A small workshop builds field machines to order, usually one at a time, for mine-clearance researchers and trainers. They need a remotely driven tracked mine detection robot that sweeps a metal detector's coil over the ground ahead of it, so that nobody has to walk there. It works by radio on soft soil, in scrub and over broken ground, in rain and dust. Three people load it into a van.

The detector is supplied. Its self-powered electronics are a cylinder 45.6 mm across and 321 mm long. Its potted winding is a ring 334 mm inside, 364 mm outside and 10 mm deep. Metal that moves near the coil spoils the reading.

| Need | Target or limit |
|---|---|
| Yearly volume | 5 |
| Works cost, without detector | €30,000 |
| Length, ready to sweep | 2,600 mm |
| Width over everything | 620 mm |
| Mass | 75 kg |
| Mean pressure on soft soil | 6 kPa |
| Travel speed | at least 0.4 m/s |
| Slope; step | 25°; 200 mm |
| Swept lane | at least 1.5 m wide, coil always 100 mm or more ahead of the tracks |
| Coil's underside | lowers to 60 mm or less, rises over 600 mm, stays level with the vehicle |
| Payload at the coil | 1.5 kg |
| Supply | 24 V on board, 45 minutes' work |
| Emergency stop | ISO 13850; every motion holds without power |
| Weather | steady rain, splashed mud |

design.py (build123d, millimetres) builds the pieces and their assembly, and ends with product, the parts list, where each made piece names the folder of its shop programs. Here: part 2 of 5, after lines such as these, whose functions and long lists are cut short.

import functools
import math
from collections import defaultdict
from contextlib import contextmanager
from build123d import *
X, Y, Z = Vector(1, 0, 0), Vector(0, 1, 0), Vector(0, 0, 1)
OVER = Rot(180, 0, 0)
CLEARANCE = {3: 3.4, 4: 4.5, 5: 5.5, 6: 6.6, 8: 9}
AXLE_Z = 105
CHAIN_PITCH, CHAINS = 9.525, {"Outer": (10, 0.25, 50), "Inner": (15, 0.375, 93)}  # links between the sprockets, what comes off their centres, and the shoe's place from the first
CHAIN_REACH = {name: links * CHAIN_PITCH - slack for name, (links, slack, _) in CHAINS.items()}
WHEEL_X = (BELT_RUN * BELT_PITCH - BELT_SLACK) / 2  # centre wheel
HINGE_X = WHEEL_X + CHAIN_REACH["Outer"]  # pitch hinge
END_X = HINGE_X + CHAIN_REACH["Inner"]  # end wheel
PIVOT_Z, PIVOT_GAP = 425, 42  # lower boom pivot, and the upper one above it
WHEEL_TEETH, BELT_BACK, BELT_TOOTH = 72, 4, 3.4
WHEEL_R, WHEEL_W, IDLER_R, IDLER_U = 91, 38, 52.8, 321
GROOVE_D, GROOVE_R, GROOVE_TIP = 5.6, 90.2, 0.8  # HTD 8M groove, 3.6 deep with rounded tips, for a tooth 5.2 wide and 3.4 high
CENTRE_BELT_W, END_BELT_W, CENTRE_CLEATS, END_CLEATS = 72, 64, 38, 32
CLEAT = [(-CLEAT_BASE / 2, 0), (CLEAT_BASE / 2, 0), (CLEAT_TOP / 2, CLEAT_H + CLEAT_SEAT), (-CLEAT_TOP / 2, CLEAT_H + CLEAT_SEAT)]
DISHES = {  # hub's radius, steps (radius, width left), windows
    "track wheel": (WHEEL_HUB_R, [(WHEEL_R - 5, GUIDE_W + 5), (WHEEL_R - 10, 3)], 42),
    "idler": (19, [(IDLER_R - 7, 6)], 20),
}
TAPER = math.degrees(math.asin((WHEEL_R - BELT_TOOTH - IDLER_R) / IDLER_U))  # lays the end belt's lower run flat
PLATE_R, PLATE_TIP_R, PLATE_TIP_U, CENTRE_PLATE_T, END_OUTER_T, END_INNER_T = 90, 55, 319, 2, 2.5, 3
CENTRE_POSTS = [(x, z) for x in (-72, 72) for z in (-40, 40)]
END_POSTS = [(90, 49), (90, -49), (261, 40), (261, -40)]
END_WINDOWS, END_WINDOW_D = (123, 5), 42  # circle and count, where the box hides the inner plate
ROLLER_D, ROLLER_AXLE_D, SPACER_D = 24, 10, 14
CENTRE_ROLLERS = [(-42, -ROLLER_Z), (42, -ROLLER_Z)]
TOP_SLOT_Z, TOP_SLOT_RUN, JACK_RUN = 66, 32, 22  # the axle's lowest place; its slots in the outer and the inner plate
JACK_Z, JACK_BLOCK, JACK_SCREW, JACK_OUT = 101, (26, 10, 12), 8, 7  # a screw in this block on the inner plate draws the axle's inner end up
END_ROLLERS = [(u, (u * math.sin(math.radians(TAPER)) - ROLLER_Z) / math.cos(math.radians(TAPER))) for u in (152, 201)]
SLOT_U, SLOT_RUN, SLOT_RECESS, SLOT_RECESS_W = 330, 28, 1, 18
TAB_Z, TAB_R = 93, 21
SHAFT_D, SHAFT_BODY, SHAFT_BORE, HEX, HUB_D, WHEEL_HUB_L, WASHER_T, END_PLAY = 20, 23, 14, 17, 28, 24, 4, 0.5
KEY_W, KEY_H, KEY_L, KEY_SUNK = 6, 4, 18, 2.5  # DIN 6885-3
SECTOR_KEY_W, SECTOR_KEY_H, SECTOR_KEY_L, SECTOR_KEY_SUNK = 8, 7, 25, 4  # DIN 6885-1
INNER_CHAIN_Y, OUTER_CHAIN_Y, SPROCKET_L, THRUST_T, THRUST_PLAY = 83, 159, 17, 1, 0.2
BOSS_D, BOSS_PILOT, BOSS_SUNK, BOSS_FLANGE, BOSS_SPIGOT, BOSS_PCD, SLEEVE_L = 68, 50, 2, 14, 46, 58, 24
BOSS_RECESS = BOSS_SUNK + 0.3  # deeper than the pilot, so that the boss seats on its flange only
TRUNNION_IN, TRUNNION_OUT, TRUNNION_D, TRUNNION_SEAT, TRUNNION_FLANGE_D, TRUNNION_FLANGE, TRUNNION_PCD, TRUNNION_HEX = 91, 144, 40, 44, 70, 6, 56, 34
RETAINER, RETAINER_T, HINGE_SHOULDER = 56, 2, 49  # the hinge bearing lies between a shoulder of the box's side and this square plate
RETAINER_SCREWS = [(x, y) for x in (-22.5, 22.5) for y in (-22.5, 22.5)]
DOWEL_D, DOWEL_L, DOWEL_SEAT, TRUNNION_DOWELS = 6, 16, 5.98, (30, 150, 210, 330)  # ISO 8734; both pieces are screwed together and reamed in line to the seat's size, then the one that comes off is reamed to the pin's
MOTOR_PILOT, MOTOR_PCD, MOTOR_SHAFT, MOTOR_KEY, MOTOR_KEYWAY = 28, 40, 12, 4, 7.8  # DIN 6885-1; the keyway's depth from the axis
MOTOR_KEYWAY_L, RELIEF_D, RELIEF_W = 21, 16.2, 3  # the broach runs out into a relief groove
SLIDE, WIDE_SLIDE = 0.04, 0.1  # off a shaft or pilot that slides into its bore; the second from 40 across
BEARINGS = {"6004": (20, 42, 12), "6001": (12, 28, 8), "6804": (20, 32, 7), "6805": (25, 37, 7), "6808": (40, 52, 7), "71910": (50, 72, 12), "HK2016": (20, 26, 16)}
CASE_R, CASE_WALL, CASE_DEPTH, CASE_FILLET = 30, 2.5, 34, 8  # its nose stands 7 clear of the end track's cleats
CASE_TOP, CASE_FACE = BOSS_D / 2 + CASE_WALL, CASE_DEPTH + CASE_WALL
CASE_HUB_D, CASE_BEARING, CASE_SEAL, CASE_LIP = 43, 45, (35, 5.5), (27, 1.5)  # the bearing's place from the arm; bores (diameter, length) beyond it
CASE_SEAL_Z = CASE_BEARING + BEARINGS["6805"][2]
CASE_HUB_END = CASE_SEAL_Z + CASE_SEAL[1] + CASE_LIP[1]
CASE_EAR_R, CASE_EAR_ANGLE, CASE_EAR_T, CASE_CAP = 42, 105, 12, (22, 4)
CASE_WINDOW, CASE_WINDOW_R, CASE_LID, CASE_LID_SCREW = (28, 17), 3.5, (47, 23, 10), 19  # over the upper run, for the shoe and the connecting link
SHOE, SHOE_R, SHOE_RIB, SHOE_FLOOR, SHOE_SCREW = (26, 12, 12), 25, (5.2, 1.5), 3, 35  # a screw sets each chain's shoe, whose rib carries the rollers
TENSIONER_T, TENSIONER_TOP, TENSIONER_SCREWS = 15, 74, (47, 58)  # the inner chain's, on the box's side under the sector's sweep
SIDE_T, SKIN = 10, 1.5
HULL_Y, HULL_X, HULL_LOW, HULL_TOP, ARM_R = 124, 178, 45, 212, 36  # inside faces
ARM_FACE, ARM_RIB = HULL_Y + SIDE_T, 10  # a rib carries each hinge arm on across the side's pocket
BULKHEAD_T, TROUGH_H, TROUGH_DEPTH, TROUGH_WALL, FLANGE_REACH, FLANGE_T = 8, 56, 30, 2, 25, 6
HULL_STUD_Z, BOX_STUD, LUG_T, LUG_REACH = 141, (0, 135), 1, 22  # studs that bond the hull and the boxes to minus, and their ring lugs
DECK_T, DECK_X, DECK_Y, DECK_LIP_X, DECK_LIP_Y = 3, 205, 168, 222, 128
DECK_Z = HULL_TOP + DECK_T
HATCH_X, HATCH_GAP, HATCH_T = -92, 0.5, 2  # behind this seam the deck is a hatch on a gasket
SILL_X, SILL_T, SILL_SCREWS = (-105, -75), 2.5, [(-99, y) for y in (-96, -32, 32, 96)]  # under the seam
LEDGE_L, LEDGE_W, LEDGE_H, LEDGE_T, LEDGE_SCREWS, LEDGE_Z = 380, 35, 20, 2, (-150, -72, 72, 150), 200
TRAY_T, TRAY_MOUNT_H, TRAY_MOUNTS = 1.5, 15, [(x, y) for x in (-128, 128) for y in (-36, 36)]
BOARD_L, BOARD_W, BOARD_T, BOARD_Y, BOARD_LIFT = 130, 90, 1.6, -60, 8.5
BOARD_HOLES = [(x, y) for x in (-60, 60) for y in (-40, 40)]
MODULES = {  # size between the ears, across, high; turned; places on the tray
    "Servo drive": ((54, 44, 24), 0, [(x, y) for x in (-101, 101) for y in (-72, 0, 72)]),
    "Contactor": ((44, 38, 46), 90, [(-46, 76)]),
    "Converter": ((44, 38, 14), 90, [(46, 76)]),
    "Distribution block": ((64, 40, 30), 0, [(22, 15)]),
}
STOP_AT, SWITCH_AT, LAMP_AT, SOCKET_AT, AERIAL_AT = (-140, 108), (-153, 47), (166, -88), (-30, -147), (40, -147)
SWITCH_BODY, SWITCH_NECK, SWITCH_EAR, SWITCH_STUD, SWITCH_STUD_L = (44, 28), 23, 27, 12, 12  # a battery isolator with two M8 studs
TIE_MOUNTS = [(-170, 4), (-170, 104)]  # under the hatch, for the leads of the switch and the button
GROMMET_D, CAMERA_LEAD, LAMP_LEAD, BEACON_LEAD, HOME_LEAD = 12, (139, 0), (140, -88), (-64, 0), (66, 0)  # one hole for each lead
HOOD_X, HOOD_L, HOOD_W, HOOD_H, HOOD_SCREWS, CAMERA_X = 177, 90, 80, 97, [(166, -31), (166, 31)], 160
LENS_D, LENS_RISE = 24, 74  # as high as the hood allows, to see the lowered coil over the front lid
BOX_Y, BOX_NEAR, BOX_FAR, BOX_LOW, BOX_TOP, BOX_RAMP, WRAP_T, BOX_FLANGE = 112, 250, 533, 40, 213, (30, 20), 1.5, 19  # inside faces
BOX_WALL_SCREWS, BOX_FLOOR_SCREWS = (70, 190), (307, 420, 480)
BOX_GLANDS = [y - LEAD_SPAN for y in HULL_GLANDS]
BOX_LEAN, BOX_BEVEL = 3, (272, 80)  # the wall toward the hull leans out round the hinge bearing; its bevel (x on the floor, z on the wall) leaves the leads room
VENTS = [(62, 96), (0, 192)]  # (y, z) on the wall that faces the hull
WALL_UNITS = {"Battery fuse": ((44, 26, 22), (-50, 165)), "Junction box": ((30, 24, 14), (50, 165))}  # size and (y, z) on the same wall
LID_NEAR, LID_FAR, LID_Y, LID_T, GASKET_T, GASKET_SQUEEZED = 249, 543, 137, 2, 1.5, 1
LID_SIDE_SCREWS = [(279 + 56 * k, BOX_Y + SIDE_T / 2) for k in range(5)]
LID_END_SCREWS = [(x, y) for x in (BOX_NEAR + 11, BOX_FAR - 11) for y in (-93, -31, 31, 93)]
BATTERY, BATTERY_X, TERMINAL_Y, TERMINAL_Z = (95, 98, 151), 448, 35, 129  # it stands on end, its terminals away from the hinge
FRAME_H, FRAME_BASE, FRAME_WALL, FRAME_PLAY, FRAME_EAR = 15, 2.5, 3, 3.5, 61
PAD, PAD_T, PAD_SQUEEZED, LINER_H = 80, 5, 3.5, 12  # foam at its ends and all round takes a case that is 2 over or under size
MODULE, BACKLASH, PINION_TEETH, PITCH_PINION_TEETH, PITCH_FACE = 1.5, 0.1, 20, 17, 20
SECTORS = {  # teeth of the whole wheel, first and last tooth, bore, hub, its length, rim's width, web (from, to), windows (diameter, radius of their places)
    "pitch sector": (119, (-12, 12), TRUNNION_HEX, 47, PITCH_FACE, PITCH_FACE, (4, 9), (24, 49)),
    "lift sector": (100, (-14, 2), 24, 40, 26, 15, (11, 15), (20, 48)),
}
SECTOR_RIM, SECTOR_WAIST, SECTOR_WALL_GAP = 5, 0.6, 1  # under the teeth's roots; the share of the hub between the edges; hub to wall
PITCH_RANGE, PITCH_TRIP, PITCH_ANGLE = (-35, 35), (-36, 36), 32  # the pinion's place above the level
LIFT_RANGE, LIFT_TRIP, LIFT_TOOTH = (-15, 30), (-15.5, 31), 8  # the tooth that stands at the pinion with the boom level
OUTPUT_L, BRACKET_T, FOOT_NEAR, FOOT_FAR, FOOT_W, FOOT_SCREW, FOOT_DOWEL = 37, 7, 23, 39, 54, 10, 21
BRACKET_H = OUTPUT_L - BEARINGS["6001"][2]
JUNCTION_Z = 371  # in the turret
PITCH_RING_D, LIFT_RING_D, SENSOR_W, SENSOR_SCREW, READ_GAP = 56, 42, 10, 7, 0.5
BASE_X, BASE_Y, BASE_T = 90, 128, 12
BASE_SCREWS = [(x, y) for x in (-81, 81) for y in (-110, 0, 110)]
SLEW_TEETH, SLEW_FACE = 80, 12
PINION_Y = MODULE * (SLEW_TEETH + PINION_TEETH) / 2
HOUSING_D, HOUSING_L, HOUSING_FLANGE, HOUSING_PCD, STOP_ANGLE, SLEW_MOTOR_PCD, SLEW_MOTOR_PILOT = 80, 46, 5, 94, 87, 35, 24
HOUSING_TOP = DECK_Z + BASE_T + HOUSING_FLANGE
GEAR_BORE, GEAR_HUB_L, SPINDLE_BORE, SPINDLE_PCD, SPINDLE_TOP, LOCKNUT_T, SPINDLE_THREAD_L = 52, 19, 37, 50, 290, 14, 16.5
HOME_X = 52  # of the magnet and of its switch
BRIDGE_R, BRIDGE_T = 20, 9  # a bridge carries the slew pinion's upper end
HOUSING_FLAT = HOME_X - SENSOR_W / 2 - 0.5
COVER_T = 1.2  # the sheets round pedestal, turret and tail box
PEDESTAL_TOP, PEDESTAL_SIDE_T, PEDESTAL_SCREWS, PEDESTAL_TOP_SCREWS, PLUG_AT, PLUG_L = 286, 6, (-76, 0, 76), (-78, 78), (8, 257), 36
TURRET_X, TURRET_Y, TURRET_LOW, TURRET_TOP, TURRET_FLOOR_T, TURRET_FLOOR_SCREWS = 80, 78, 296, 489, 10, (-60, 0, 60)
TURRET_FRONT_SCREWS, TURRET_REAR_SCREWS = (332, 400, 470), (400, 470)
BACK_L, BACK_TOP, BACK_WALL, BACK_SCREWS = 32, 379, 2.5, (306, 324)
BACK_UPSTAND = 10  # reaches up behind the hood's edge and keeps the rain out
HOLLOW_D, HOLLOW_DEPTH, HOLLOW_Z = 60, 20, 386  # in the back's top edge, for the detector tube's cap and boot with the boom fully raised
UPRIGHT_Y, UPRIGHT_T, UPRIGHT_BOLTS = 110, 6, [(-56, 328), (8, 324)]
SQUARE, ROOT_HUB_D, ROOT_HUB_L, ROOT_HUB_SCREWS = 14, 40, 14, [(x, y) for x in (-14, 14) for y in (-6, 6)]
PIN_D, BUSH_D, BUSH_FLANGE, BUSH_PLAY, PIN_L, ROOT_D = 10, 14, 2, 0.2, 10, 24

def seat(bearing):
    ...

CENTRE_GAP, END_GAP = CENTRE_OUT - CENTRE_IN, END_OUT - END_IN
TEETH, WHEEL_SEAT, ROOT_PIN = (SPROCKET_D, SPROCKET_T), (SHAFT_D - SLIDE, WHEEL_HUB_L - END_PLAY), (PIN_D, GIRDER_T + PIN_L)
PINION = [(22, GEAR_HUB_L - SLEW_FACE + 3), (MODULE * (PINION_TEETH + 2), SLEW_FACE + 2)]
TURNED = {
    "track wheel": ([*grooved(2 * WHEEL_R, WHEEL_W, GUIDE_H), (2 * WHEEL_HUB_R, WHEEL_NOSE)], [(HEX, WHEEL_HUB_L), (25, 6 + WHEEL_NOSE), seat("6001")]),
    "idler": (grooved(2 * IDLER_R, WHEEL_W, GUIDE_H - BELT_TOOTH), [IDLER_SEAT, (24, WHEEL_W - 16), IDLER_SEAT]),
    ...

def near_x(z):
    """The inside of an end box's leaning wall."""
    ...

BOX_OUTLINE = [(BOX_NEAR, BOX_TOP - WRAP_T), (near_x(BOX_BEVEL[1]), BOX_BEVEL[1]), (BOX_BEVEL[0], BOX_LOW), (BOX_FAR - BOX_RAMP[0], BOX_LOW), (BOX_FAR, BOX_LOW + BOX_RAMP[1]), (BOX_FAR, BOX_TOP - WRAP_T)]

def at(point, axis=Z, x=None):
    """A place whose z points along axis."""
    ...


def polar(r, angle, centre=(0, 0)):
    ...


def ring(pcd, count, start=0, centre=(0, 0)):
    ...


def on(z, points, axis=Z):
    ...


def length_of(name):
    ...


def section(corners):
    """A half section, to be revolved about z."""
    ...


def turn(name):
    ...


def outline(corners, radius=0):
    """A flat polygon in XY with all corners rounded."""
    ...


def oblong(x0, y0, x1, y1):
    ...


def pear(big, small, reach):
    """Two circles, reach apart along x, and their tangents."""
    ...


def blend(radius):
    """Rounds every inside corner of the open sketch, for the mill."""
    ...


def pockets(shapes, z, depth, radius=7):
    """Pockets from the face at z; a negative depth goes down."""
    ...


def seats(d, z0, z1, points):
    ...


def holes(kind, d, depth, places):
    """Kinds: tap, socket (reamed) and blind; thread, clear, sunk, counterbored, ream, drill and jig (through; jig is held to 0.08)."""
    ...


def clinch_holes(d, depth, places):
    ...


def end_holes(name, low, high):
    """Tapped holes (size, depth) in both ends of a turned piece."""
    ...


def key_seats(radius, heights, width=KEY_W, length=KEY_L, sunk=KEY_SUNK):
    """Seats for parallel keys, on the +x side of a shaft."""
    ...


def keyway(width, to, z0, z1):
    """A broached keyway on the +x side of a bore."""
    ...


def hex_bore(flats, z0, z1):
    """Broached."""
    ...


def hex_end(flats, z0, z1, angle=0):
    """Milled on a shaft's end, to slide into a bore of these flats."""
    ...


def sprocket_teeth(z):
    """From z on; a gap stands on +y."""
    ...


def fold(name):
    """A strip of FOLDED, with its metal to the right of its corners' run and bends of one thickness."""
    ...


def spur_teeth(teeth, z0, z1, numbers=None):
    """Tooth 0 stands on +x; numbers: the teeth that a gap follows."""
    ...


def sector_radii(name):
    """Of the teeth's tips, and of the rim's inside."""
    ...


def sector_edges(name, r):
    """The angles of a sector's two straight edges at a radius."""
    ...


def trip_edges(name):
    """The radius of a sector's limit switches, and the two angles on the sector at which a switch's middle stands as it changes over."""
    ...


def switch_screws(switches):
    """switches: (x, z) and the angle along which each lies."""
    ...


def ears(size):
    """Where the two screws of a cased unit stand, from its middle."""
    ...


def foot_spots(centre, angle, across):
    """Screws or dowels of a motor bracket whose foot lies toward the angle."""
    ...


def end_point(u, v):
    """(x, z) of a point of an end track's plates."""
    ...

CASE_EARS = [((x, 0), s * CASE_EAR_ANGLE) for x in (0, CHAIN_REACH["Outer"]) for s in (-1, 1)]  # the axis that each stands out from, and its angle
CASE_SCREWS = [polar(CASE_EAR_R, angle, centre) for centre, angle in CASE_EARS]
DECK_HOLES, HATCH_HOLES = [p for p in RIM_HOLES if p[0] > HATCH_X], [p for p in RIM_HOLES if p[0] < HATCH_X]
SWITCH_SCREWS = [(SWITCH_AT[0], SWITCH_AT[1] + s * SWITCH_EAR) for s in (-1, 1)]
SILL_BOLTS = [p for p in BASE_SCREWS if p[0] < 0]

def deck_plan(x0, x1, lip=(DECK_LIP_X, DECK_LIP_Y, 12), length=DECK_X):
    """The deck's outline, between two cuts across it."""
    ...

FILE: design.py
def make_hatch():
    with BuildPart() as part:
        extrude(deck_plan(-DECK_LIP_X, HATCH_X - HATCH_GAP), HATCH_T)
        holes("clear", 4, HATCH_T, on(HATCH_T, HATCH_HOLES + SWITCH_SCREWS))
        holes("clear", 3, HATCH_T, on(HATCH_T, SILL_SCREWS + TIE_MOUNTS))
        holes("drill", 16.5, HATCH_T, on(HATCH_T, [STOP_AT]))
        holes("drill", SWITCH_NECK + 0.5, HATCH_T, on(HATCH_T, [SWITCH_AT]))
    return part.part


def make_hatch_gasket():
    with BuildPart() as part:
        with BuildSketch():
            add(deck_plan(-DECK_X, HATCH_X - HATCH_GAP, (HULL_X + FLANGE_REACH, HULL_Y, 2), LEDGE_L / 2))
            add(outline(oblong(-HULL_X, -HULL_Y, SILL_X[0], HULL_Y), 3), mode=Mode.SUBTRACT)
        extrude(amount=GASKET_T)
        holes("clear", 4, GASKET_T, on(GASKET_T, HATCH_HOLES))
        holes("clear", 3, GASKET_T, on(GASKET_T, SILL_SCREWS))
    return part.part


def make_hatch_sill():
    with BuildPart() as part:
        extrude(outline(oblong(SILL_X[0], 0.3 - HULL_Y, SILL_X[1], HULL_Y - 0.3), 1), SILL_T)
        holes("clear", 5, SILL_T, on(SILL_T, SILL_BOLTS))
        clinch_holes(3, SILL_T, on(SILL_T, SILL_SCREWS))
    return part.part


CASE_SHOE = (CHAINS["Outer"][2], OUTER_CHAIN_Y - ARM_FACE)  # x and z of the shoe, in the case


def case_plan(s, foot=False):
    """s: the side of the flat top that takes the lid. The foot has the ears."""
    edge = CASE_SHOE[0] + CASE_LID[0] / 2
    with BuildSketch() as plan:
        Circle(CASE_TOP)
        add(pear(CASE_R, CASE_R, CHAIN_REACH["Outer"]))
        add(outline([(0, 0), (0, s * CASE_TOP), (edge, s * CASE_TOP), (edge + CASE_TOP, 0)]))
        if foot:
            add([Location(centre, angle) * pear(22, 6, CASE_EAR_R) for centre, angle in CASE_EARS])
        blend(CASE_FILLET)
    return plan.sketch


def chain_case(s):
    """x from the centre wheel's axis to the hinge, z out from the arm. Its collar is piloted on the axle boss, and its nose bears on the trunnion's flange."""
    axle, hinge, (x, z) = [(0, 0)], [(CHAIN_REACH["Outer"], 0)], CASE_SHOE
    with BuildPart() as part:
        extrude(case_plan(s, foot=True), CASE_EAR_T)
        extrude(Pos(0, 0, CASE_EAR_T) * case_plan(s), CASE_FACE - CASE_EAR_T)
        Cylinder(CASE_HUB_D / 2, CASE_HUB_END, align=(Align.CENTER, Align.CENTER, Align.MIN))
        extrude(pear(CASE_R - CASE_WALL, CASE_R - CASE_WALL, CHAIN_REACH["Outer"]), CASE_DEPTH, dir=Z, mode=Mode.SUBTRACT)
        seats(BOSS_D, 0, CASE_DEPTH, axle)
        seats(seat("6805")[0], 0, CASE_SEAL_Z, axle)
        seats(CASE_SEAL[0], 0, CASE_SEAL_Z + CASE_SEAL[1], axle)
        seats(CASE_LIP[0], 0, CASE_HUB_END, axle)
        seats(TRUNNION_FLANGE_D + 0.5, 0, TRUNNION_FLANGE, hinge)
        seats(CASE_CAP[0], 0, CASE_FACE + 1, hinge)
        with BuildSketch(Plane.XZ.offset(-s * CASE_TOP)):
            with Locations(CASE_SHOE):
                RectangleRounded(*CASE_WINDOW, CASE_WINDOW_R)
        extrude(amount=CASE_TOP / 2, dir=-Y * s, mode=Mode.SUBTRACT)
        holes("clear", 5, CASE_EAR_T, on(0, CASE_SCREWS, -Z))
        holes("thread", 4, CASE_TOP - CASE_R + CASE_WALL, [at((x + a * CASE_LID_SCREW, s * CASE_TOP, z), Y * s) for a in (-1, 1)])
    return part.part


def make_chain_case_a():
    return chain_case(1)


def make_chain_case_b():
    return chain_case(-1)


CASE_LID_HOLES = [(s * CASE_LID_SCREW, 0) for s in (-1, 1)]


def make_case_lid():
    with BuildPart() as part:
        with BuildSketch():
            RectangleRounded(*CASE_LID[:2], 6)
        extrude(amount=CASE_LID[2])
        holes("thread", 8, CASE_LID[2], on(CASE_LID[2], [(0, 0)]))
        holes("clear", 4, CASE_LID[2], on(CASE_LID[2], CASE_LID_HOLES))
    return part.part


def make_chain_shoe():
    """The crown of its rib is the origin; the screw comes down into its socket."""
    length, width, height = SHOE
    with BuildPart() as part:
        for r, across in ((SHOE_R, SHOE_RIB[0]), (SHOE_R - SHOE_RIB[1], width)):
            with BuildSketch(Plane.XZ):
                Rectangle(length, height, align=(Align.CENTER, Align.MIN))
                with Locations((0, SHOE_R)):
                    Circle(r, mode=Mode.INTERSECT)
            extrude(amount=across / 2, both=True)
        seats(8.3, SHOE_FLOOR, height, [(0, 0)])
    return part.part


def module_ears(name):
    size, angle, places = MODULES[name]
    return [polar(ear, angle, place) for place in places for ear in ears(size)]


def make_tray():
    with BuildPart() as part:
        with BuildSketch():
            RectangleRounded(276, 220, 8)
            with Locations((0, BOARD_Y)):
                RectangleRounded(100, 60, 8, mode=Mode.SUBTRACT)
            with Locations((0, PINION_Y)):
                Circle(24, mode=Mode.SUBTRACT)
            with Locations((-42, 12)):
                RectangleRounded(36, 44, 8, mode=Mode.SUBTRACT)
        extrude(amount=TRAY_T)
        holes("clear", 4, TRAY_T, on(TRAY_T, TRAY_MOUNTS))
        clinch_holes(3, TRAY_T, on(TRAY_T, [(x, y + BOARD_Y) for x, y in BOARD_HOLES] + [p for name in MODULES for p in module_ears(name)]))
    return part.part


def make_controller_board():
    with BuildPart() as part:
        extrude(outline(oblong(-BOARD_L / 2, -BOARD_W / 2, BOARD_L / 2, BOARD_W / 2)), BOARD_T)
        holes("drill", 3.2, BOARD_T, on(BOARD_T, BOARD_HOLES))
    return part.part


def make_camera_hood():
    wall = 2.5
    with BuildPart() as part:
        Box(HOOD_L, HOOD_W, HOOD_H, align=(Align.CENTER, Align.CENTER, Align.MIN))
        fillet(part.edges().group_by(Axis.Z)[-1] + part.edges().filter_by(Axis.Z), 26)
        offset(amount=-wall, openings=part.faces().sort_by(Axis.Z)[0])
        for x, y in HOOD_SCREWS:
            with Locations((x - HOOD_X, y + math.copysign(2, y), 0)):
                Box(12, 13, 14, align=(Align.CENTER, Align.CENTER, Align.MIN))
        holes("drill", LENS_D + 1, 16, [at((HOOD_L / 2, 0, LENS_RISE), X)])  # the lens looks out here
        holes("drill", 3.3, 12, on(0, [(x - HOOD_X, y) for x, y in HOOD_SCREWS], -Z))
    return part.part


# ---------------------------------------------------------------- end boxes
PITCH_PINION = polar(MODULE * (SECTORS["pitch sector"][0] + PITCH_PINION_TEETH) / 2, PITCH_ANGLE, (HINGE_X, AXLE_Z))
PITCH_LIMIT_R, PITCH_EDGES = trip_edges("pitch sector")  # the web covers both switches, and uncovers one at each end of the range
PITCH_SWITCHES = [(polar(PITCH_LIMIT_R, PITCH_ANGLE + edge - trip, (HINGE_X, AXLE_Z)), PITCH_ANGLE + edge - trip) for edge, trip in zip(PITCH_EDGES, PITCH_TRIP)]
PITCH_HEAD = [((HINGE_X, AXLE_Z + (PITCH_RING_D + SENSOR_W) / 2 + READ_GAP), 0)]
TENSIONER_X = HINGE_X + CHAINS["Inner"][2]


def on_wall(y, z, out=0):
    """A place on an end box's leaning wall, so far out from its inside; z points into the box, x across it."""
    return at((near_x(z), y, z), X.rotate(Axis.Y, BOX_LEAN)) * Pos(0, 0, -out)


def wrap_spots(out):
    """(x, z) of the screws round a box's side, so far out from its edge, and the way that each faces."""
    wall, knee, toe = (Vector(p) for p in BOX_OUTLINE[:3])
    spots = [((near_x(BOX_WALL_SCREWS[1]), BOX_WALL_SCREWS[1]), (knee - wall).cross(Z).normalized()), ((knee + toe) / 2, (toe - knee).cross(Z).normalized())]
    spots += [((BOX_FAR, z), X) for z in BOX_WALL_SCREWS] + [((x, BOX_LOW), -Y) for x in BOX_FLOOR_SCREWS]
    return [(Vector(spot) + way * out, way) for spot, way in spots]


def pinion_mount(centre, angle):
    """In a wall: the seat for the bearing at a gearmotor shaft's end, and its bracket's screws and dowels."""
    seats(seat("6001")[0], 0, BEARINGS["6001"][2], [centre])
    seats(22, 0, SIDE_T - SKIN, [centre])
    holes("sunk", 6, SIDE_T, on(SIDE_T, foot_spots(centre, angle, FOOT_SCREW)))
    holes("ream", DOWEL_SEAT, SIDE_T, on(SIDE_T, foot_spots(centre, angle, FOOT_DOWEL)))


def box_side(s):
    """s = 1: as on the right of the front box; s = -1: as on the right of the rear box."""
    hinge, axle, post = (s * HINGE_X, AXLE_Z), (s * END_X, AXLE_Z), end_point(*END_POSTS[0])
    with BuildPart() as part:
        with BuildSketch():
            add(outline([(s * x, z) for x, z in BOX_OUTLINE], WRAP_T + 0.5))
            add(outline(oblong(s * (BOX_NEAR + BOX_FLANGE + 0.5), AXLE_Z, s * (BOX_FAR - BOX_FLANGE - 0.5), BOX_TOP)))
        extrude(amount=SIDE_T)
        far = [(456, 48), (500, 48), (525, 64.5), (525, 133), (502, 133), (502, 155), (525, 155), (525, 205), (456, 205)]
        bays = [far, oblong(394, 48, 452, 68), oblong(278, 48, 303, 73)]
        low = [(311, 48), (358, 48), (358, 67), (381, 67)]
        if s < 0:
            bays += [[(266, 136), (310, 136), (316, 152), (340, 172), (360, 205), (266, 205)], [*low, (381, 138), (357, 138), (311, 110)], oblong(412, 142, 452, 205)]
        else:
            bays += [oblong(257, 148, 307, 205), oblong(311, 128, 386, 205), [*low, (381, 124), (311, 124)], oblong(394, 142, 452, 205)]
        pockets([[(s * x, z) for x, z in bay] for bay in bays], 0, SIDE_T - SKIN)
        seats(seat("6808")[0], 0, BEARINGS["6808"][2], [hinge])
        seats(HINGE_SHOULDER, 0, SIDE_T, [hinge])
        holes("tap", 3, 7, on(0, [(s * HINGE_X + x, AXLE_Z + z) for x, z in RETAINER_SCREWS], -Z))
        holes("clear", 5, SIDE_T, on(SIDE_T, [(s * TENSIONER_X, z) for z in TENSIONER_SCREWS]))
        seats(BOSS_PILOT, SIDE_T - BOSS_RECESS, SIDE_T, [axle])
        seats(30, 0, SIDE_T, [axle])
        holes("thread", 5, SIDE_T, on(SIDE_T, ring(BOSS_PCD, 4, 45 - s * TAPER, axle)))
        holes("clear", 8, SIDE_T, on(SIDE_T, [(s * post[0], post[1])]))
        if s < 0:
            pinion_mount((-PITCH_PINION[0], PITCH_PINION[1]), 180 - PITCH_ANGLE)
            holes("tap", 3, 7, on(0, [(-x, z) for x, z in switch_screws(PITCH_SWITCHES)], -Z))
        else:
            holes("tap", 3, 7, on(0, switch_screws(PITCH_HEAD), -Z))
        holes("tap", 4, 11, [at((s * p.X, p.Y, SIDE_T / 2), (s * way.X, way.Y, 0), Z) for p, way in wrap_spots(0)] + [at((s * x, BOX_TOP, SIDE_T / 2), Y) for x, _ in LID_SIDE_SCREWS])
    return part.part


def make_box_sensor_side():
    return box_side(1)


def make_box_drive_side():
    return box_side(-1)


WRAP_SCREWS = [at((p.X, s * (BOX_Y + SIDE_T / 2), p.Y), (way.X, 0, way.Y)) for p, way in wrap_spots(WRAP_T) for s in (-1, 1)]
KEY_HOLES = [(TENSIONER_X, s * INNER_CHAIN_Y) for s in (-1, 1)]  # a key reaches the inner chains' screws from below; a screw shuts each hole
FRAME_HOLES = [(0, s * FRAME_EAR) for s in (-1, 1)]
WALL_EARS = [(y + ear, z) for size, (y, z) in WALL_UNITS.values() for ear in ears(size)]
LID_SCREWS = [(x, s * y) for x, y in LID_SIDE_SCREWS for s in (-1, 1)] + LID_END_SCREWS


def make_box_wrap():
    with BuildPart() as part:
        fold("box wrap")
        holes("clear", 4, WRAP_T, WRAP_SCREWS + on(BOX_LOW, [(BATTERY_X + x, y) for x, y in FRAME_HOLES]))
        clinch_holes(4, WRAP_T, on(BOX_TOP, LID_END_SCREWS))
        clinch_holes(6, WRAP_T, on(BOX_LOW - WRAP_T, KEY_HOLES, -Z))
        clinch_holes(3, WRAP_T, [on_wall(*p, WRAP_T) * OVER for p in WALL_EARS])
        holes("clear", 5, WRAP_T, [on_wall(*BOX_STUD)])
        holes("drill", 12.5, WRAP_T, [on_wall(y, AXLE_Z) for y in BOX_GLANDS])
        holes("drill", 16.5, WRAP_T, [on_wall(*vent) for vent in VENTS])
    return part.part


def make_box_lid():
    with BuildPart() as part:
        with BuildSketch() as plan:
            add(outline(oblong(LID_NEAR, -LID_Y, LID_FAR, LID_Y)))
            chamfer(plan.vertices().group_by(Axis.X)[-1], 10)
            chamfer(plan.vertices().group_by(Axis.X)[0], 4)
        extrude(amount=LID_T)
        holes("clear", 4, LID_T, on(LID_T, LID_SCREWS))
    return part.part


def make_lid_gasket():
    with BuildPart() as part:
        with BuildSketch():
            add(outline(oblong(BOX_NEAR + 2, -BOX_Y - SIDE_T, BOX_FAR - 2, BOX_Y + SIDE_T), 2))
            add(outline(oblong(BOX_NEAR + BOX_FLANGE - 1, -BOX_Y, BOX_FAR - BOX_FLANGE + 1, BOX_Y), 3), mode=Mode.SUBTRACT)
        extrude(amount=GASKET_T)
        holes("clear", 4, GASKET_T, on(GASKET_T, LID_SCREWS))
    return part.part


def make_bearing_retainer():
    with BuildPart() as part:
        with BuildSketch():
            RectangleRounded(RETAINER, RETAINER, 6)
            Circle(HINGE_SHOULDER / 2, mode=Mode.SUBTRACT)
        extrude(amount=RETAINER_T)
        holes("clear", 3, RETAINER_T, on(RETAINER_T, RETAINER_SCREWS))
    return part.part


def make_tensioner_bracket():
    """x in from the box's side, y up. Its foot passes under the sector, and its column takes the shoe's screw."""
    reach, half = BOX_Y - INNER_CHAIN_Y, TENSIONER_T / 2
    low, high, neck = TENSIONER_SCREWS[0] - 6, TENSIONER_SCREWS[1] + 6, TENSIONER_TOP - 20
    with BuildPart() as part:
        with BuildSketch():
            Polygon((0, low), (14, low), (reach - 7, neck), (reach + 7, neck), (reach + 7, TENSIONER_TOP), (reach - 7, TENSIONER_TOP), (reach - 7, high), (0, high), align=None)
            blend(4.5)
        extrude(amount=TENSIONER_T)
        holes("thread", 8, TENSIONER_TOP - neck, [at((reach, TENSIONER_TOP, half), Y)])
        holes("tap", 5, 11.5, [at((0, z, half), -X) for z in TENSIONER_SCREWS])
    return part.part


def make_battery_frame():
    """A shallow tray round an end of the battery, with an ear for each post."""
    inside = [size + 2 * FRAME_PLAY for size in BATTERY[:2]]
    with BuildPart() as part:
        with BuildSketch():
            RectangleRounded(inside[0] + 2 * FRAME_WALL, inside[1] + 2 * FRAME_WALL, 4 + FRAME_WALL)
            SlotCenterToCenter(2 * FRAME_EAR, 14, rotation=90)
        extrude(amount=FRAME_H)
        with BuildSketch(Plane.XY.offset(FRAME_BASE)):
            RectangleRounded(*inside, 4)
        extrude(amount=FRAME_H, mode=Mode.SUBTRACT)
        chamfer(part.faces().sort_by(Axis.Z)[-1].inner_wires()[0].edges(), 1)
        holes("clear", 4, FRAME_H, on(FRAME_H, FRAME_HOLES))
    return part.part


def make_battery_post():
    return rod("battery post", (4, 12))


def make_battery_pad():
    with BuildPart() as part:
        with BuildSketch():
            RectangleRounded(PAD, PAD, 4)
        extrude(amount=PAD_T)
    return part.part


def make_battery_liner():
    """Lies in a frame, and is squeezed all round the battery."""
    with BuildPart() as part:
        with BuildSketch():
            RectangleRounded(*[size + 2 * FRAME_PLAY for size in BATTERY[:2]], 4)
            RectangleRounded(*[size + 2 * (FRAME_PLAY - PAD_T) for size in BATTERY[:2]], 2, mode=Mode.SUBTRACT)
        extrude(amount=LINER_H)
    return part.part


# ---------------------------------------------------------------- tracks
JACK_HOLES = [(s * JACK_SCREW, JACK_Z) for s in (-1, 1)]


def centre_plate(inner):
    t, (run, width) = CENTRE_PLATE_T, (JACK_RUN, ROLLER_AXLE_D + 0.3) if inner else (TOP_SLOT_RUN, CLEARANCE[6])
    with BuildPart() as part:
        with BuildSketch() as plan:
            SlotCenterToCenter(2 * WHEEL_X, 2 * PLATE_R)
            Polygon((-TAB_R - 8, PLATE_R), (TAB_R + 8, PLATE_R), polar(TAB_R, 30, (0, TAB_Z)), polar(TAB_R, 150, (0, TAB_Z)), align=None)
            with Locations((0, TAB_Z)):
                Circle(TAB_R)
            with Locations((0, TOP_SLOT_Z + run / 2)):
                SlotCenterToCenter(run, width, rotation=90, mode=Mode.SUBTRACT)
            if inner:  # windows
                RectangleRounded(116, 112, 15, mode=Mode.SUBTRACT)
                with Locations((-WHEEL_X, 0), (WHEEL_X, 0)):
                    Circle(74, mode=Mode.SUBTRACT)
        extrude(amount=t)
        holes("clear", 6 if inner else 8, t, on(t, CENTRE_POSTS + [(s * WHEEL_X, 0) for s in (-1, 1) if not inner]))
        holes("clear", 6, t, on(t, CENTRE_ROLLERS))
        if inner:
            holes("clear", 4, t, on(t, JACK_HOLES))
    return part.part


def make_centre_outer_plate():
    return centre_plate(False)


def make_centre_inner_plate():
    return centre_plate(True)


def make_jack_block():
    """z = 0 lies on the inner plate."""
    length, height, depth = JACK_BLOCK
    with BuildPart() as part:
        extrude(outline(oblong(-length / 2, -height / 2, length / 2, height / 2), 2), depth)
        holes("thread", 4, depth, on(0, [(x, 0) for x, _ in JACK_HOLES], -Z))
        holes("clear", 5, height, [at((0, height / 2, JACK_OUT), Y)])
    return part.part


def end_plate(t, inner):
    """x from the drive wheel to the idler; z = t is the face away from the belt."""
    with BuildPart() as part:
        with BuildSketch():
            add(pear(PLATE_R, PLATE_TIP_R, PLATE_TIP_U))
            with Locations((SLOT_U, 0)):
                SlotCenterToCenter(SLOT_RUN, 8.4, mode=Mode.SUBTRACT)
            if inner:
                Circle(BOSS_SPIGOT / 2 + 0.1, mode=Mode.SUBTRACT)
                with PolarLocations(END_WINDOWS[0] / 2, END_WINDOWS[1], 90, 180, endpoint=True):
                    Circle(END_WINDOW_D / 2, mode=Mode.SUBTRACT)
                with Locations((END_WINDOWS[0] / 2, 0)):
                    Circle(END_WINDOW_D / 2, mode=Mode.SUBTRACT)
        extrude(amount=t)
        with BuildSketch(Plane.XY.offset(t)):
            with Locations((SLOT_U, 0)):
                SlotCenterToCenter(SLOT_RUN, SLOT_RECESS_W)
        extrude(amount=-SLOT_RECESS, mode=Mode.SUBTRACT)
        holes("clear", 8, t, on(t, END_POSTS + ([] if inner else [(0, 0)])))
        holes("clear", 6, t, on(t, [(u, s * v) for u, v in END_ROLLERS for s in (-1, 1)]))
        if inner:
            holes("clear", 5, t, on(t, ring(BOSS_PCD, 4, 45)))
    return part.part


def make_end_outer_plate():
    return end_plate(END_OUTER_T, False)


def make_end_inner_plate():
    return end_plate(END_INNER_T, True)


def dish(hub, steps, window):
    """Leaves a hub, a rim and a middle web with six windows."""
    for rim, web in steps:
        for z in (0, (WHEEL_W + web) / 2):
            revolve(section(oblong(hub, z, rim, z + (WHEEL_W - web) / 2)), Axis.Z, mode=Mode.SUBTRACT)
    seats(window, 0, WHEEL_W, ring(rim + hub, 6))


def belt_groove():
    """On +x: a round bottom between two rounded tips."""
    mouth = GROOVE_D / 2 + GROOVE_TIP
    tips = [Edge.make_three_point_arc((WHEEL_R, s * mouth), polar(GROOVE_TIP, -45 * s, (GROOVE_R, s * mouth)), (GROOVE_R, s * GROOVE_D / 2)) for s in (-1, 1)]
    bottom = Edge.make_three_point_arc((GROOVE_R, GROOVE_D / 2), (GROOVE_R - GROOVE_D / 2, 0), (GROOVE_R, -GROOVE_D / 2))
    return Face(Wire([*tips, bottom, Edge.make_three_point_arc((WHEEL_R, mouth), (WHEEL_R + 1, 0), (WHEEL_R, -mouth))]))

def make_track_wheel():
    with BuildPart() as part:
        turn("track wheel")
        dish(*DISHES["track wheel"])
        hex_bore(HEX, 0, WHEEL_HUB_L)
        extrude([Rot(0, 0, k * 360 / WHEEL_TEETH) * belt_groove() for k in range(WHEEL_TEETH)], WHEEL_W, dir=Z, mode=Mode.SUBTRACT)
    return part.part


def make_idler():
    with BuildPart() as part:
        turn("idler")
        dish(*DISHES["idler"])
    return part.part


def plain(name):
    with BuildPart() as part:
        turn(name)
    return part.part


def rod(name, low, high=None):
    with BuildPart() as part:
        turn(name)
        end_holes(name, low, high or low)
    return part.part


def make_centre_spacer():
    """Screwed onto its standoff's stud by a tommy bar, so that the inner plate comes off from outside."""
    with BuildPart() as part:
        turn("centre spacer")
        end_holes("centre spacer", (6, 16), (8, 13))
        holes("drill", 4, SPACER_D, [at((SPACER_D / 2, 0, CENTRE_GAP / 2), X)])
    return part.part


def make_end_spacer():
    return rod("end spacer", (8, 16), (8, 13))


def make_centre_roller_axle():
    return rod("centre roller axle", (6, 12))


def make_top_roller_axle():
    """Its inner end stands through the inner plate's slot, and is tapped across for the jack screw."""
    length = length_of("top roller axle")
    with BuildPart() as part:
        turn("top roller axle")
        holes("tap", 6, 12, [at((0, 0, length))])
        holes("thread", 5, ROLLER_AXLE_D, [at((0, ROLLER_AXLE_D / 2, length - CENTRE_GAP - CENTRE_PLATE_T - JACK_OUT), Y)])
    return part.part


def make_top_roller():
    return plain("top roller")


def make_end_roller_axle():
    return rod("end roller axle", (6, 11))


def make_idler_axle():
    return rod("idler axle", (8, 15))


def make_centre_standoff():
    return rod("centre standoff", (6, 13))


def make_end_standoff():
    return plain("end standoff")


def make_centre_roller():
    return plain("centre roller")


def make_end_roller():
    return plain("end roller")


def make_idler_collar():
    return plain("idler collar")


def make_seal_sleeve():
    return plain("seal sleeve")


def stub(name):
    """Tapped through, so that a key reaches the wheel's end screw."""
    with BuildPart() as part:
        turn(name)
        holes("thread", 8, length_of(name), [at((0, 0, 0), -Z)])
    return part.part


def make_centre_stub():
    return stub("centre stub")


def make_end_stub():
    return stub("end stub")


def make_end_washer():
    with BuildPart() as part:
        turn("end washer")
        holes("sunk", 6, length_of("end washer"), [at((0, 0, length_of("end washer")))])
    return part.part


def cleat(length):
    with BuildPart() as part:
        with BuildSketch(Plane.XZ):
            Polygon(*CLEAT, align=None)
        extrude(amount=length / 2, both=True)
    return part.part


def make_centre_cleat():
    return cleat(CENTRE_BELT_W)


def make_end_cleat():
    return cleat(END_BELT_W)


# ---------------------------------------------------------------- drive line
def step_start(name, step):
    """Where a step of a turned piece's outside begins."""
    steps = TURNED[name][0]
    return sum(length for _, length in steps[:steps.index(step)])


def drive_shaft(name, hub):
    """Teeth, and a hexagon for a hub of this length with its end screw. Gives the depth of the bore."""
    length = length_of(name)
    turn(name)
    sprocket_teeth(step_start(name, TEETH))
    hex_end(HEX, length - hub + END_PLAY, length)
    holes("tap", 6, 13, [at((0, 0, length))])
    return math.floor(length - hub - 6)


def make_centre_shaft():
    with BuildPart() as part:
        holes("socket", MOTOR_SHAFT, drive_shaft("centre shaft", WHEEL_HUB_L), [at((0, 0, 0), -Z)])
        seats(RELIEF_D, MOTOR_KEYWAY_L, MOTOR_KEYWAY_L + RELIEF_W, [(0, 0)])
        keyway(MOTOR_KEY, MOTOR_KEYWAY, 0, MOTOR_KEYWAY_L + 1)
    return part.part


def make_hinge_shaft():
    """Case-hardened and ground: the needles run on it."""
    with BuildPart() as part:
        holes("blind", SHAFT_BORE, drive_shaft("hinge shaft", SPROCKET_L), [at((0, 0, 0), -Z)])
    return part.part


def make_end_shaft():
    with BuildPart() as part:
        holes("blind", SHAFT_BORE, drive_shaft("end shaft", WHEEL_HUB_L), [at((0, 0, 0), -Z)])
    return part.part


def make_sprocket():
    with BuildPart() as part:
        turn("sprocket")
        hex_bore(HEX, 0, SPROCKET_L)
        sprocket_teeth(step_start("sprocket", TEETH))
    return part.part


def make_axle_boss():
    with BuildPart() as part:
        turn("axle boss")
        holes("clear", 5, BOSS_FLANGE, on(BOSS_SUNK + BOSS_FLANGE, ring(BOSS_PCD, 4, 45)))
        holes("drill", 7, BOSS_FLANGE, on(BOSS_SUNK + BOSS_FLANGE, [p for start in (-22, 0, 22) for p in ring(BOSS_PCD, 4, start)]))  # for lightness
    return part.part


TRUNNION_FACE = HULL_Y + SIDE_T + TRUNNION_FLANGE - TRUNNION_IN
TRUNNION_PINS = [polar(TRUNNION_PCD / 2, angle) for angle in TRUNNION_DOWELS]


def make_trunnion():
    with BuildPart() as part:
        turn("trunnion")
        holes("sunk", 5, TRUNNION_FLANGE, on(TRUNNION_FACE, ring(TRUNNION_PCD, 6)))
    return part.part


def make_drive_trunnion():
    """The pitch torque comes in by its hexagon, and goes into the hull's arm by four dowels."""
    with BuildPart() as part:
        turn("drive trunnion")
        hex_end(TRUNNION_HEX, 0, PITCH_FACE, -PITCH_ANGLE)
        holes("sunk", 5, TRUNNION_FLANGE, on(TRUNNION_FACE, ring(TRUNNION_PCD, 6)))
        holes("ream", DOWEL_D, TRUNNION_FLANGE, on(TRUNNION_FACE, TRUNNION_PINS))
    return part.part


def sector_blank(name):
    """Hub and rim end level at the top, which faces the wall; the limit switches stand in the recess between them."""
    _, _, bore, hub, length, rim, web, (window, window_r) = SECTORS[name]
    tip, inside = sector_radii(name)
    (first, last), feet = sector_edges(name, tip), sector_edges(name, hub / 2 - 1)
    with BuildPart() as part:
        with BuildSketch(Plane.XY.offset(length - rim)) as plan:
            with BuildLine():
                arc = CenterArc((0, 0), tip, first, last - first)
                Polyline(arc @ 1, polar(hub / 2 - 1, feet[1]), polar(hub / 2 - 1, feet[0]), arc @ 0)
            make_face()
            Circle(hub / 2)
            fillet([plan.vertices().sort_by_distance(polar(hub / 2, foot))[0] for foot in feet], 8)
            with Locations(*[polar(window_r, (first + last) / 2 + s * (last - first) / 3.8) for s in (-1, 1)]):
                Circle(window / 2, mode=Mode.SUBTRACT)
        extrude(amount=rim)
        Cylinder(hub / 2, length, align=(Align.CENTER, Align.CENTER, Align.MIN))
        for z0, z1 in ((-1, web[0]), (web[1], length + 1)):
            revolve(section(oblong(hub / 2, z0, inside, z1)), Axis.Z, mode=Mode.SUBTRACT)
        seats(bore, 0, length, [(0, 0)])
    return part.part


def sector(name, screw_z):
    teeth, (first, last), bore, hub, length, rim, *_ = SECTORS[name]
    add(sector_blank(name))
    spur_teeth(teeth, length - rim, length, range(first - 1, last + 1))
    holes("thread", 5, (hub - bore) / 2 + 1, [at((0, hub / 2, screw_z), Y)])


PITCH_SET_SCREW, LIFT_SET_SCREW = 14, 6


def make_pitch_sector():
    """Its teeth are induction-hardened."""
    with BuildPart() as part:
        sector("pitch sector", PITCH_SET_SCREW)
        hex_bore(TRUNNION_HEX, 0, PITCH_FACE)
    return part.part


def make_lift_sector():
    _, _, bore, _, length, *_ = SECTORS["lift sector"]
    with BuildPart() as part:
        sector("lift sector", LIFT_SET_SCREW)
        keyway(SECTOR_KEY_W, bore / 2 + SECTOR_KEY_H - SECTOR_KEY_SUNK + 0.3, 0, length)
    return part.part


def make_pitch_pinion():
    """Case-hardened; the keyway lies under a tooth."""
    with BuildPart() as part:
        turn("pitch pinion")
        spur_teeth(PITCH_PINION_TEETH, 0, PITCH_FACE)
        keyway(MOTOR_KEY, MOTOR_KEYWAY, 0, PITCH_FACE)
    return part.part


def bracket_body(radius, height, t):
    """A plate on z = 0 with a dowelled foot toward +x, which stands on the wall."""
    with BuildPart() as part:
        with BuildSketch() as plan:
            with BuildLine():
                arc = CenterArc((0, 0), radius, 90, 180)
                Polyline(arc @ 1, (FOOT_NEAR, -FOOT_W / 2), (FOOT_FAR, -FOOT_W / 2), (FOOT_FAR, FOOT_W / 2), (FOOT_NEAR, FOOT_W / 2), arc @ 0)
            make_face()
            fillet(plan.vertices().group_by(Axis.X)[-1], 2)
        extrude(amount=height)
        pockets([oblong(-FOOT_FAR, -FOOT_W, FOOT_NEAR, FOOT_W)], height, t - height, 0)
        holes("tap", 6, 15, on(height, foot_spots((0, 0), 0, FOOT_SCREW)))
        holes("socket", DOWEL_D, DOWEL_L / 2 + 1, on(height, foot_spots((0, 0), 0, FOOT_DOWEL)))
    return part.part


def bracket(motor):
    """A gearmotor's flange lies on z = 0."""
    steps, pilot, pcd, screw, start, *_ = GEARMOTORS[motor]
    with BuildPart() as part:
        add(bracket_body(steps[0][0] / 2 + 1, BRACKET_H, BRACKET_T))
        seats(pilot, 0, BRACKET_H, [(0, 0)])
        holes("sunk", screw, BRACKET_T, on(BRACKET_T, ring(pcd, 4, start)))
    return part.part


def make_pitch_bracket():
    return bracket("Pitch")


def make_lift_bracket():
    return bracket("Turret")


# ---------------------------------------------------------------- slew drive and pedestal
SPINDLE_LOW = HOUSING_TOP - HOUSING_L - LOCKNUT_T - 2
STOP_SCREWS = [polar(HOUSING_PCD / 2, s * STOP_ANGLE) for s in (-1, 1)]
SLEW_MOTOR_SCREWS = ring(SLEW_MOTOR_PCD, 4, 45, (0, PINION_Y))
BRIDGE_H = 1 + length_of("slew pinion") + BRIDGE_T - BEARINGS["6804"][2]


def make_slew_base():
    with BuildPart() as part:
        extrude(outline(oblong(-BASE_X + 0.5, -BASE_Y, BASE_X - 0.5, BASE_Y), 2), BASE_T)
        corner = [(28, 120), (28, 56), (56, 28), (56, 14), (83, 14), (83, 101), (68, 101), (68, 120)]
        pockets([[(a * x, b * y) for x, y in corner] for a in (-1, 1) for b in (-1, 1)] + [oblong(-24, -114, 24, -58)], BASE_T, 2 - BASE_T, 6.5)
        seats(HOUSING_D, 0, BASE_T, [(0, 0)])
        seats(SLEW_MOTOR_PILOT, 0, BASE_T, [(0, PINION_Y)])
        holes("thread", 5, BASE_T, on(BASE_T, BASE_SCREWS + ring(HOUSING_PCD, 4, 45) + STOP_SCREWS))
        holes("counterbored", 4, BASE_T, on(BASE_T, SLEW_MOTOR_SCREWS))
        holes("sunk", 6, BASE_T, on(0, foot_spots((0, PINION_Y), 90, FOOT_SCREW), -Z))
        holes("ream", DOWEL_SEAT, BASE_T, on(BASE_T, foot_spots((0, PINION_Y), 90, FOOT_DOWEL)))
        holes("thread", 3, BASE_T, on(BASE_T, [(HOME_X, s * SENSOR_SCREW) for s in (-1, 1)]))
        holes("drill", GROMMET_D, BASE_T, on(BASE_T, [BEACON_LEAD, HOME_LEAD]))
        holes("tap", 5, 8, [at((x, s * BASE_Y, BASE_T / 2 + 1), Y * s) for x in PEDESTAL_SCREWS for s in (-1, 1)])
    return part.part


def make_slew_bridge():
    """Drawn on its back."""
    with BuildPart() as part:
        add(bracket_body(BRIDGE_R, BRIDGE_H, BRIDGE_T))
        seats(seat("6804")[0], BRIDGE_T - BEARINGS["6804"][2], BRIDGE_H, [(0, 0)])
        seats(28, 0, BRIDGE_H, [(0, 0)])
    return part.part


def make_slew_housing():
    with BuildPart() as part:
        turn("slew housing")
        pockets([oblong(HOUSING_FLAT, -HOUSING_D / 2, HOUSING_D, HOUSING_D / 2)], HOUSING_L, -HOUSING_FLANGE, 0)  # room for the home switch
        holes("sunk", 5, HOUSING_FLANGE, on(HOUSING_L, ring(HOUSING_PCD, 4, 45)))
        holes("clear", 5, HOUSING_FLANGE, on(HOUSING_L, STOP_SCREWS))
    return part.part


def make_slew_spindle():
    """M50 x 1.5 at its lower end. The boom's moment turns with the inner rings, so they slide on, and the locknut can set their preload."""
    with BuildPart() as part:
        turn("slew spindle")
        key_seats(GEAR_BORE / 2, [HOUSING_TOP + GEAR_HUB_L / 2 - SPINDLE_LOW])
        holes("tap", 5, 13, on(SPINDLE_TOP - SPINDLE_LOW, ring(SPINDLE_PCD, 6)))
    return part.part


def make_slew_gear():
    with BuildPart() as part:
        turn("slew gear")
        spur_teeth(SLEW_TEETH, 0, GEAR_HUB_L)
        keyway(KEY_W, GEAR_BORE / 2 + KEY_H - KEY_SUNK + 0.1, 0, GEAR_HUB_L)
        holes("drill", 18, SLEW_FACE, on(GEAR_HUB_L, [polar(43, s * 36 * k) for s in (-1, 1) for k in range(1, 5)]))
        holes("drill", 6.1, SLEW_FACE, on(GEAR_HUB_L, [(HOME_X, 0)]))
        holes("ream", 6 - 0.03, SLEW_FACE, on(GEAR_HUB_L, [(-HOUSING_PCD / 2, 0)]))
    return part.part


PINION_HUB_D, PINION_SET_SCREW = PINION[0][0], 5


def turret_pinion(name):
    with BuildPart() as part:
        turn(name)
        spur_teeth(PINION_TEETH, 0, length_of(name))
        keyway(MOTOR_KEY, MOTOR_KEYWAY, 0, length_of(name))
        holes("thread", 4, 6, [at((0, PINION_HUB_D / 2, PINION_SET_SCREW), Y)])
    return part.part


def make_turret_pinion():
    """Of the lift."""
    return turret_pinion("turret pinion")


def make_slew_pinion():
    """With a journal over its teeth, for the bridge's bearing."""
    return turret_pinion("slew pinion")


def make_pedestal_side():
    with BuildPart() as part:
        extrude(outline(oblong(-BASE_X, DECK_Z, BASE_X, PEDESTAL_TOP), COVER_T + 0.5), PEDESTAL_SIDE_T)
        pockets([oblong(s * 2, DECK_Z + 15, s * 72, PEDESTAL_TOP - 4) for s in (-1, 1)], 0, PEDESTAL_SIDE_T - SKIN)
        holes("clear", 5, PEDESTAL_SIDE_T, on(PEDESTAL_SIDE_T, [(x, DECK_Z + BASE_T / 2 + 1) for x in PEDESTAL_SCREWS]))
        holes("tap", 3, 8, [at((x, PEDESTAL_TOP, PEDESTAL_SIDE_T / 2), Y) for x in PEDESTAL_TOP_SCREWS])
    return part.part


PEDESTAL_HOLES = on(PEDESTAL_TOP + COVER_T, [(x, s * (BASE_Y + PEDESTAL_SIDE_T / 2)) for x in PEDESTAL_TOP_SCREWS for s in (-1, 1)])
PEDESTAL_SOCKET = at((-BASE_X - COVER_T, *PLUG_AT), -X)


def make_pedestal_cover():
    with BuildPart() as part:
        fold("pedestal cover")
        holes("clear", 3, COVER_T, PEDESTAL_HOLES)
        holes("drill", 62, COVER_T, on(PEDESTAL_TOP + COVER_T, [(0, 0)]))
        holes("drill", 16.5, COVER_T, [at((-BASE_X, *PLUG_AT), X)])
    return part.part


def make_turret_flange():
    """Its lip reaches down toward the pedestal as a labyrinth."""
    with BuildPart() as part:
        turn("turret flange")
        holes("clear", 5, TURRET_LOW - SPINDLE_TOP, on(length_of("turret flange"), ring(SPINDLE_PCD, 6)))
    return part.part


# ---------------------------------------------------------------- turret
PIVOTS = (PIVOT_Z, PIVOT_Z + PIVOT_GAP)
LIFT_ANGLE = LIFT_TOOTH * 360 / SECTORS["lift sector"][0] - 90
LIFT_PINION = polar(MODULE * (SECTORS["lift sector"][0] + PINION_TEETH) / 2, LIFT_ANGLE, (0, PIVOT_Z))
LIFT_LIMIT_R, LIFT_EDGES = trip_edges("lift sector")  # the web comes over a switch at each end of the range
LIFT_SWITCHES = [(polar(LIFT_LIMIT_R, trip - edge - 90, (0, PIVOT_Z)), trip - edge - 90) for edge, trip in zip(LIFT_EDGES[::-1], LIFT_TRIP)]
LIFT_HEAD = [((-(LIFT_RING_D + SENSOR_W) / 2 - READ_GAP, PIVOT_Z), 90)]
JUNCTION_EARS = [(0, JUNCTION_Z + ear) for ear in ears(WALL_UNITS["Junction box"][0])]


def make_turret_floor():
    with BuildPart() as part:
        extrude(outline(oblong(-TURRET_X, -TURRET_Y, TURRET_X, TURRET_Y), 1), TURRET_FLOOR_T)
        corner = [(7, 36), (26, 26), (36, 7), (74, 7), (74, 60), (53, 60), (53, 74), (7, 74)]
        pockets([[(a * x, b * y) for x, y in corner] for a in (-1, 1) for b in (-1, 1)], TURRET_FLOOR_T, 2 - TURRET_FLOOR_T)
        seats(SPINDLE_BORE, 0, TURRET_FLOOR_T, [(0, 0)])
        holes("clear", 5, TURRET_FLOOR_T, on(TURRET_FLOOR_T, ring(SPINDLE_PCD, 6)))
        holes("tap", 4, 11.5, [at((x, s * TURRET_Y, TURRET_FLOOR_T / 2), Y * s) for x in TURRET_FLOOR_SCREWS for s in (-1, 1)])
    return part.part


def turret_side(s):
    """s = 1: the right one; s = -1: the left one, which carries the lift drive."""
    with BuildPart() as part:
        extrude(outline(oblong(-TURRET_X, TURRET_LOW, TURRET_X, TURRET_TOP), COVER_T + 0.5), SIDE_T)
        if s > 0:
            bays = [oblong(-72, 340, -4, 403), oblong(4, 340, 72, 403), oblong(-72, 407, -38, 482), oblong(22, 407, 72, 482), oblong(18, 308, 72, 336), oblong(-46, 308, -2, 336)]
        else:
            bays = [[(-72, 340), (-37, 340), (-37, 392), (-22, 392), (-22, 482), (-72, 482)], oblong(-18, 334, 22, 403), oblong(22, 432, 72, 482), oblong(26, 367, 72, 418), oblong(-46, 308, -2, 330)]
        pockets([[(s * x, z) for x, z in bay] for bay in bays], 0, SIDE_T - SKIN)
        seats(seat("6804")[0], 0, BEARINGS["6804"][2], [(0, z) for z in PIVOTS])
        seats(28, 0, SIDE_T, [(0, z) for z in PIVOTS])
        holes("sunk", 4, SIDE_T, on(SIDE_T, [(x, TURRET_LOW + TURRET_FLOOR_T / 2) for x in TURRET_FLOOR_SCREWS]))
        holes("thread", 6, SIDE_T, on(SIDE_T, [(s * x, z) for x, z in UPRIGHT_BOLTS]))
        if s < 0:
            pinion_mount((-LIFT_PINION[0], LIFT_PINION[1]), -90)
        holes("tap", 3, 7, on(0, [(s * x, z) for x, z in (switch_screws(LIFT_SWITCHES) if s < 0 else switch_screws(LIFT_HEAD) + JUNCTION_EARS)], -Z))
        holes("tap", 4, 11, [at((s * way * TURRET_X, z, SIDE_T / 2), X * s * way) for way, row in ((1, TURRET_FRONT_SCREWS), (-1, TURRET_REAR_SCREWS + BACK_SCREWS)) for z in row])
    return part.part


def make_turret_right_side():
    return turret_side(1)


def make_turret_left_side():
    return turret_side(-1)


TURRET_HOOD_SCREWS = [at((way * (TURRET_X + COVER_T), s * (TURRET_Y + SIDE_T / 2), z), X * way) for way, row in ((1, TURRET_FRONT_SCREWS), (-1, TURRET_REAR_SCREWS)) for z in row for s in (-1, 1)]
TURRET_GLAND = at((-TURRET_X - COVER_T, -40, 412), -X)


def make_turret_hood():
    with BuildPart() as part:
        fold("turret hood")
        holes("clear", 4, COVER_T, TURRET_HOOD_SCREWS)
        holes("drill", 12.5, COVER_T, [TURRET_GLAND])
    return part.part


def make_turret_back():
    """Covers the turret's service opening; x = 0 lies on the turret's rear edge."""
    half = TURRET_Y + SIDE_T
    with BuildPart() as part:
        extrude(Pos(0, 0, TURRET_LOW) * outline(oblong(-BACK_L, -half, 0, half)), BACK_TOP - TURRET_LOW)
        fillet(part.edges().group_by(Axis.X)[0], 3)
        extrude(Pos(0, 0, TURRET_LOW + BACK_WALL) * outline(oblong(BACK_WALL - BACK_L, -TURRET_Y + 2, 0, TURRET_Y - 2)), BACK_TOP - TURRET_LOW - 2 * BACK_WALL, mode=Mode.SUBTRACT)
        extrude(Pos(0, 0, BACK_SCREWS[1] + 6) * outline(oblong(BACK_WALL - BACK_L, BACK_WALL - half, 0, half - BACK_WALL)), BACK_TOP - BACK_WALL - BACK_SCREWS[1] - 6, mode=Mode.SUBTRACT)
        extrude(Pos(0, 0, BACK_TOP - BACK_WALL) * outline(oblong(0, 0.3 - TURRET_Y, BACK_WALL, TURRET_Y - 0.3)), BACK_WALL + BACK_UPSTAND)
        with BuildSketch(Plane.YZ.offset(BACK_WALL - BACK_L)):  # the wall follows the hollow
            with Locations((0, HOLLOW_Z)):
                Circle(HOLLOW_D / 2 + BACK_WALL)
            add(outline(oblong(-half, TURRET_LOW, half, BACK_TOP - BACK_WALL)), mode=Mode.INTERSECT)
        extrude(amount=HOLLOW_DEPTH)
        with BuildSketch(Plane.YZ.offset(-BACK_L)):
            with Locations((0, HOLLOW_Z)):
                Circle(HOLLOW_D / 2)
        extrude(amount=HOLLOW_DEPTH, mode=Mode.SUBTRACT)
        holes("clear", 4, BACK_L, [at((-BACK_L, s * (TURRET_Y + SIDE_T / 2), z), -X) for s in (-1, 1) for z in BACK_SCREWS])
    return part.part


def make_upright():
    with BuildPart() as part:
        with BuildSketch() as plan:
            Polygon((-69, 315), (22, 310), (17, 420), (13, 502), (-13, 502), (-17, 420), (-17, 344), (-69, 344), align=None)
            fillet(plan.vertices().sort_by_distance((-17, 344))[0], 20)
            fillet(plan.vertices().group_by(Axis.X)[0] + plan.vertices().group_by(Axis.Y)[-1], 12)
            fillet(plan.vertices().sort_by(Axis.X)[-1], 5)
        extrude(amount=UPRIGHT_T)
        holes("clear", 6, UPRIGHT_T, on(UPRIGHT_T, UPRIGHT_BOLTS))
        holes("drill", 6, UPRIGHT_T, on(UPRIGHT_T, [(0, z) for z in (345, 393, 487)]))
        holes("ream", BUSH_D, UPRIGHT_T, on(UPRIGHT_T, [(0, z) for z in PIVOTS]))
    return part.part


def make_upright_spacer():
    return plain("upright spacer")


LIFT_HUB_Y = TURRET_Y - SECTOR_WALL_GAP - SECTORS["lift sector"][4]
ROOT_KEY = length_of("root shaft") / 2 + LIFT_HUB_Y + SECTORS["lift sector"][4] / 2


def make_root_shaft():
    length, pin = length_of("root shaft"), ROOT_PIN[1]
    with BuildPart() as part:
        turn("root shaft")
        for z in (pin, length - pin - ROOT_HUB_L):
            with BuildSketch(Plane.XY.offset(z)):
                Circle(SHAFT_D)
                Rectangle(SQUARE - SLIDE, SQUARE - SLIDE, mode=Mode.SUBTRACT)
            extrude(amount=ROOT_HUB_L, mode=Mode.SUBTRACT)
        key_seats(ROOT_D / 2, [ROOT_KEY], SECTOR_KEY_W, SECTOR_KEY_L, SECTOR_KEY_SUNK)
        end_holes("root shaft", (6, 12), (6, 12))
    return part.part
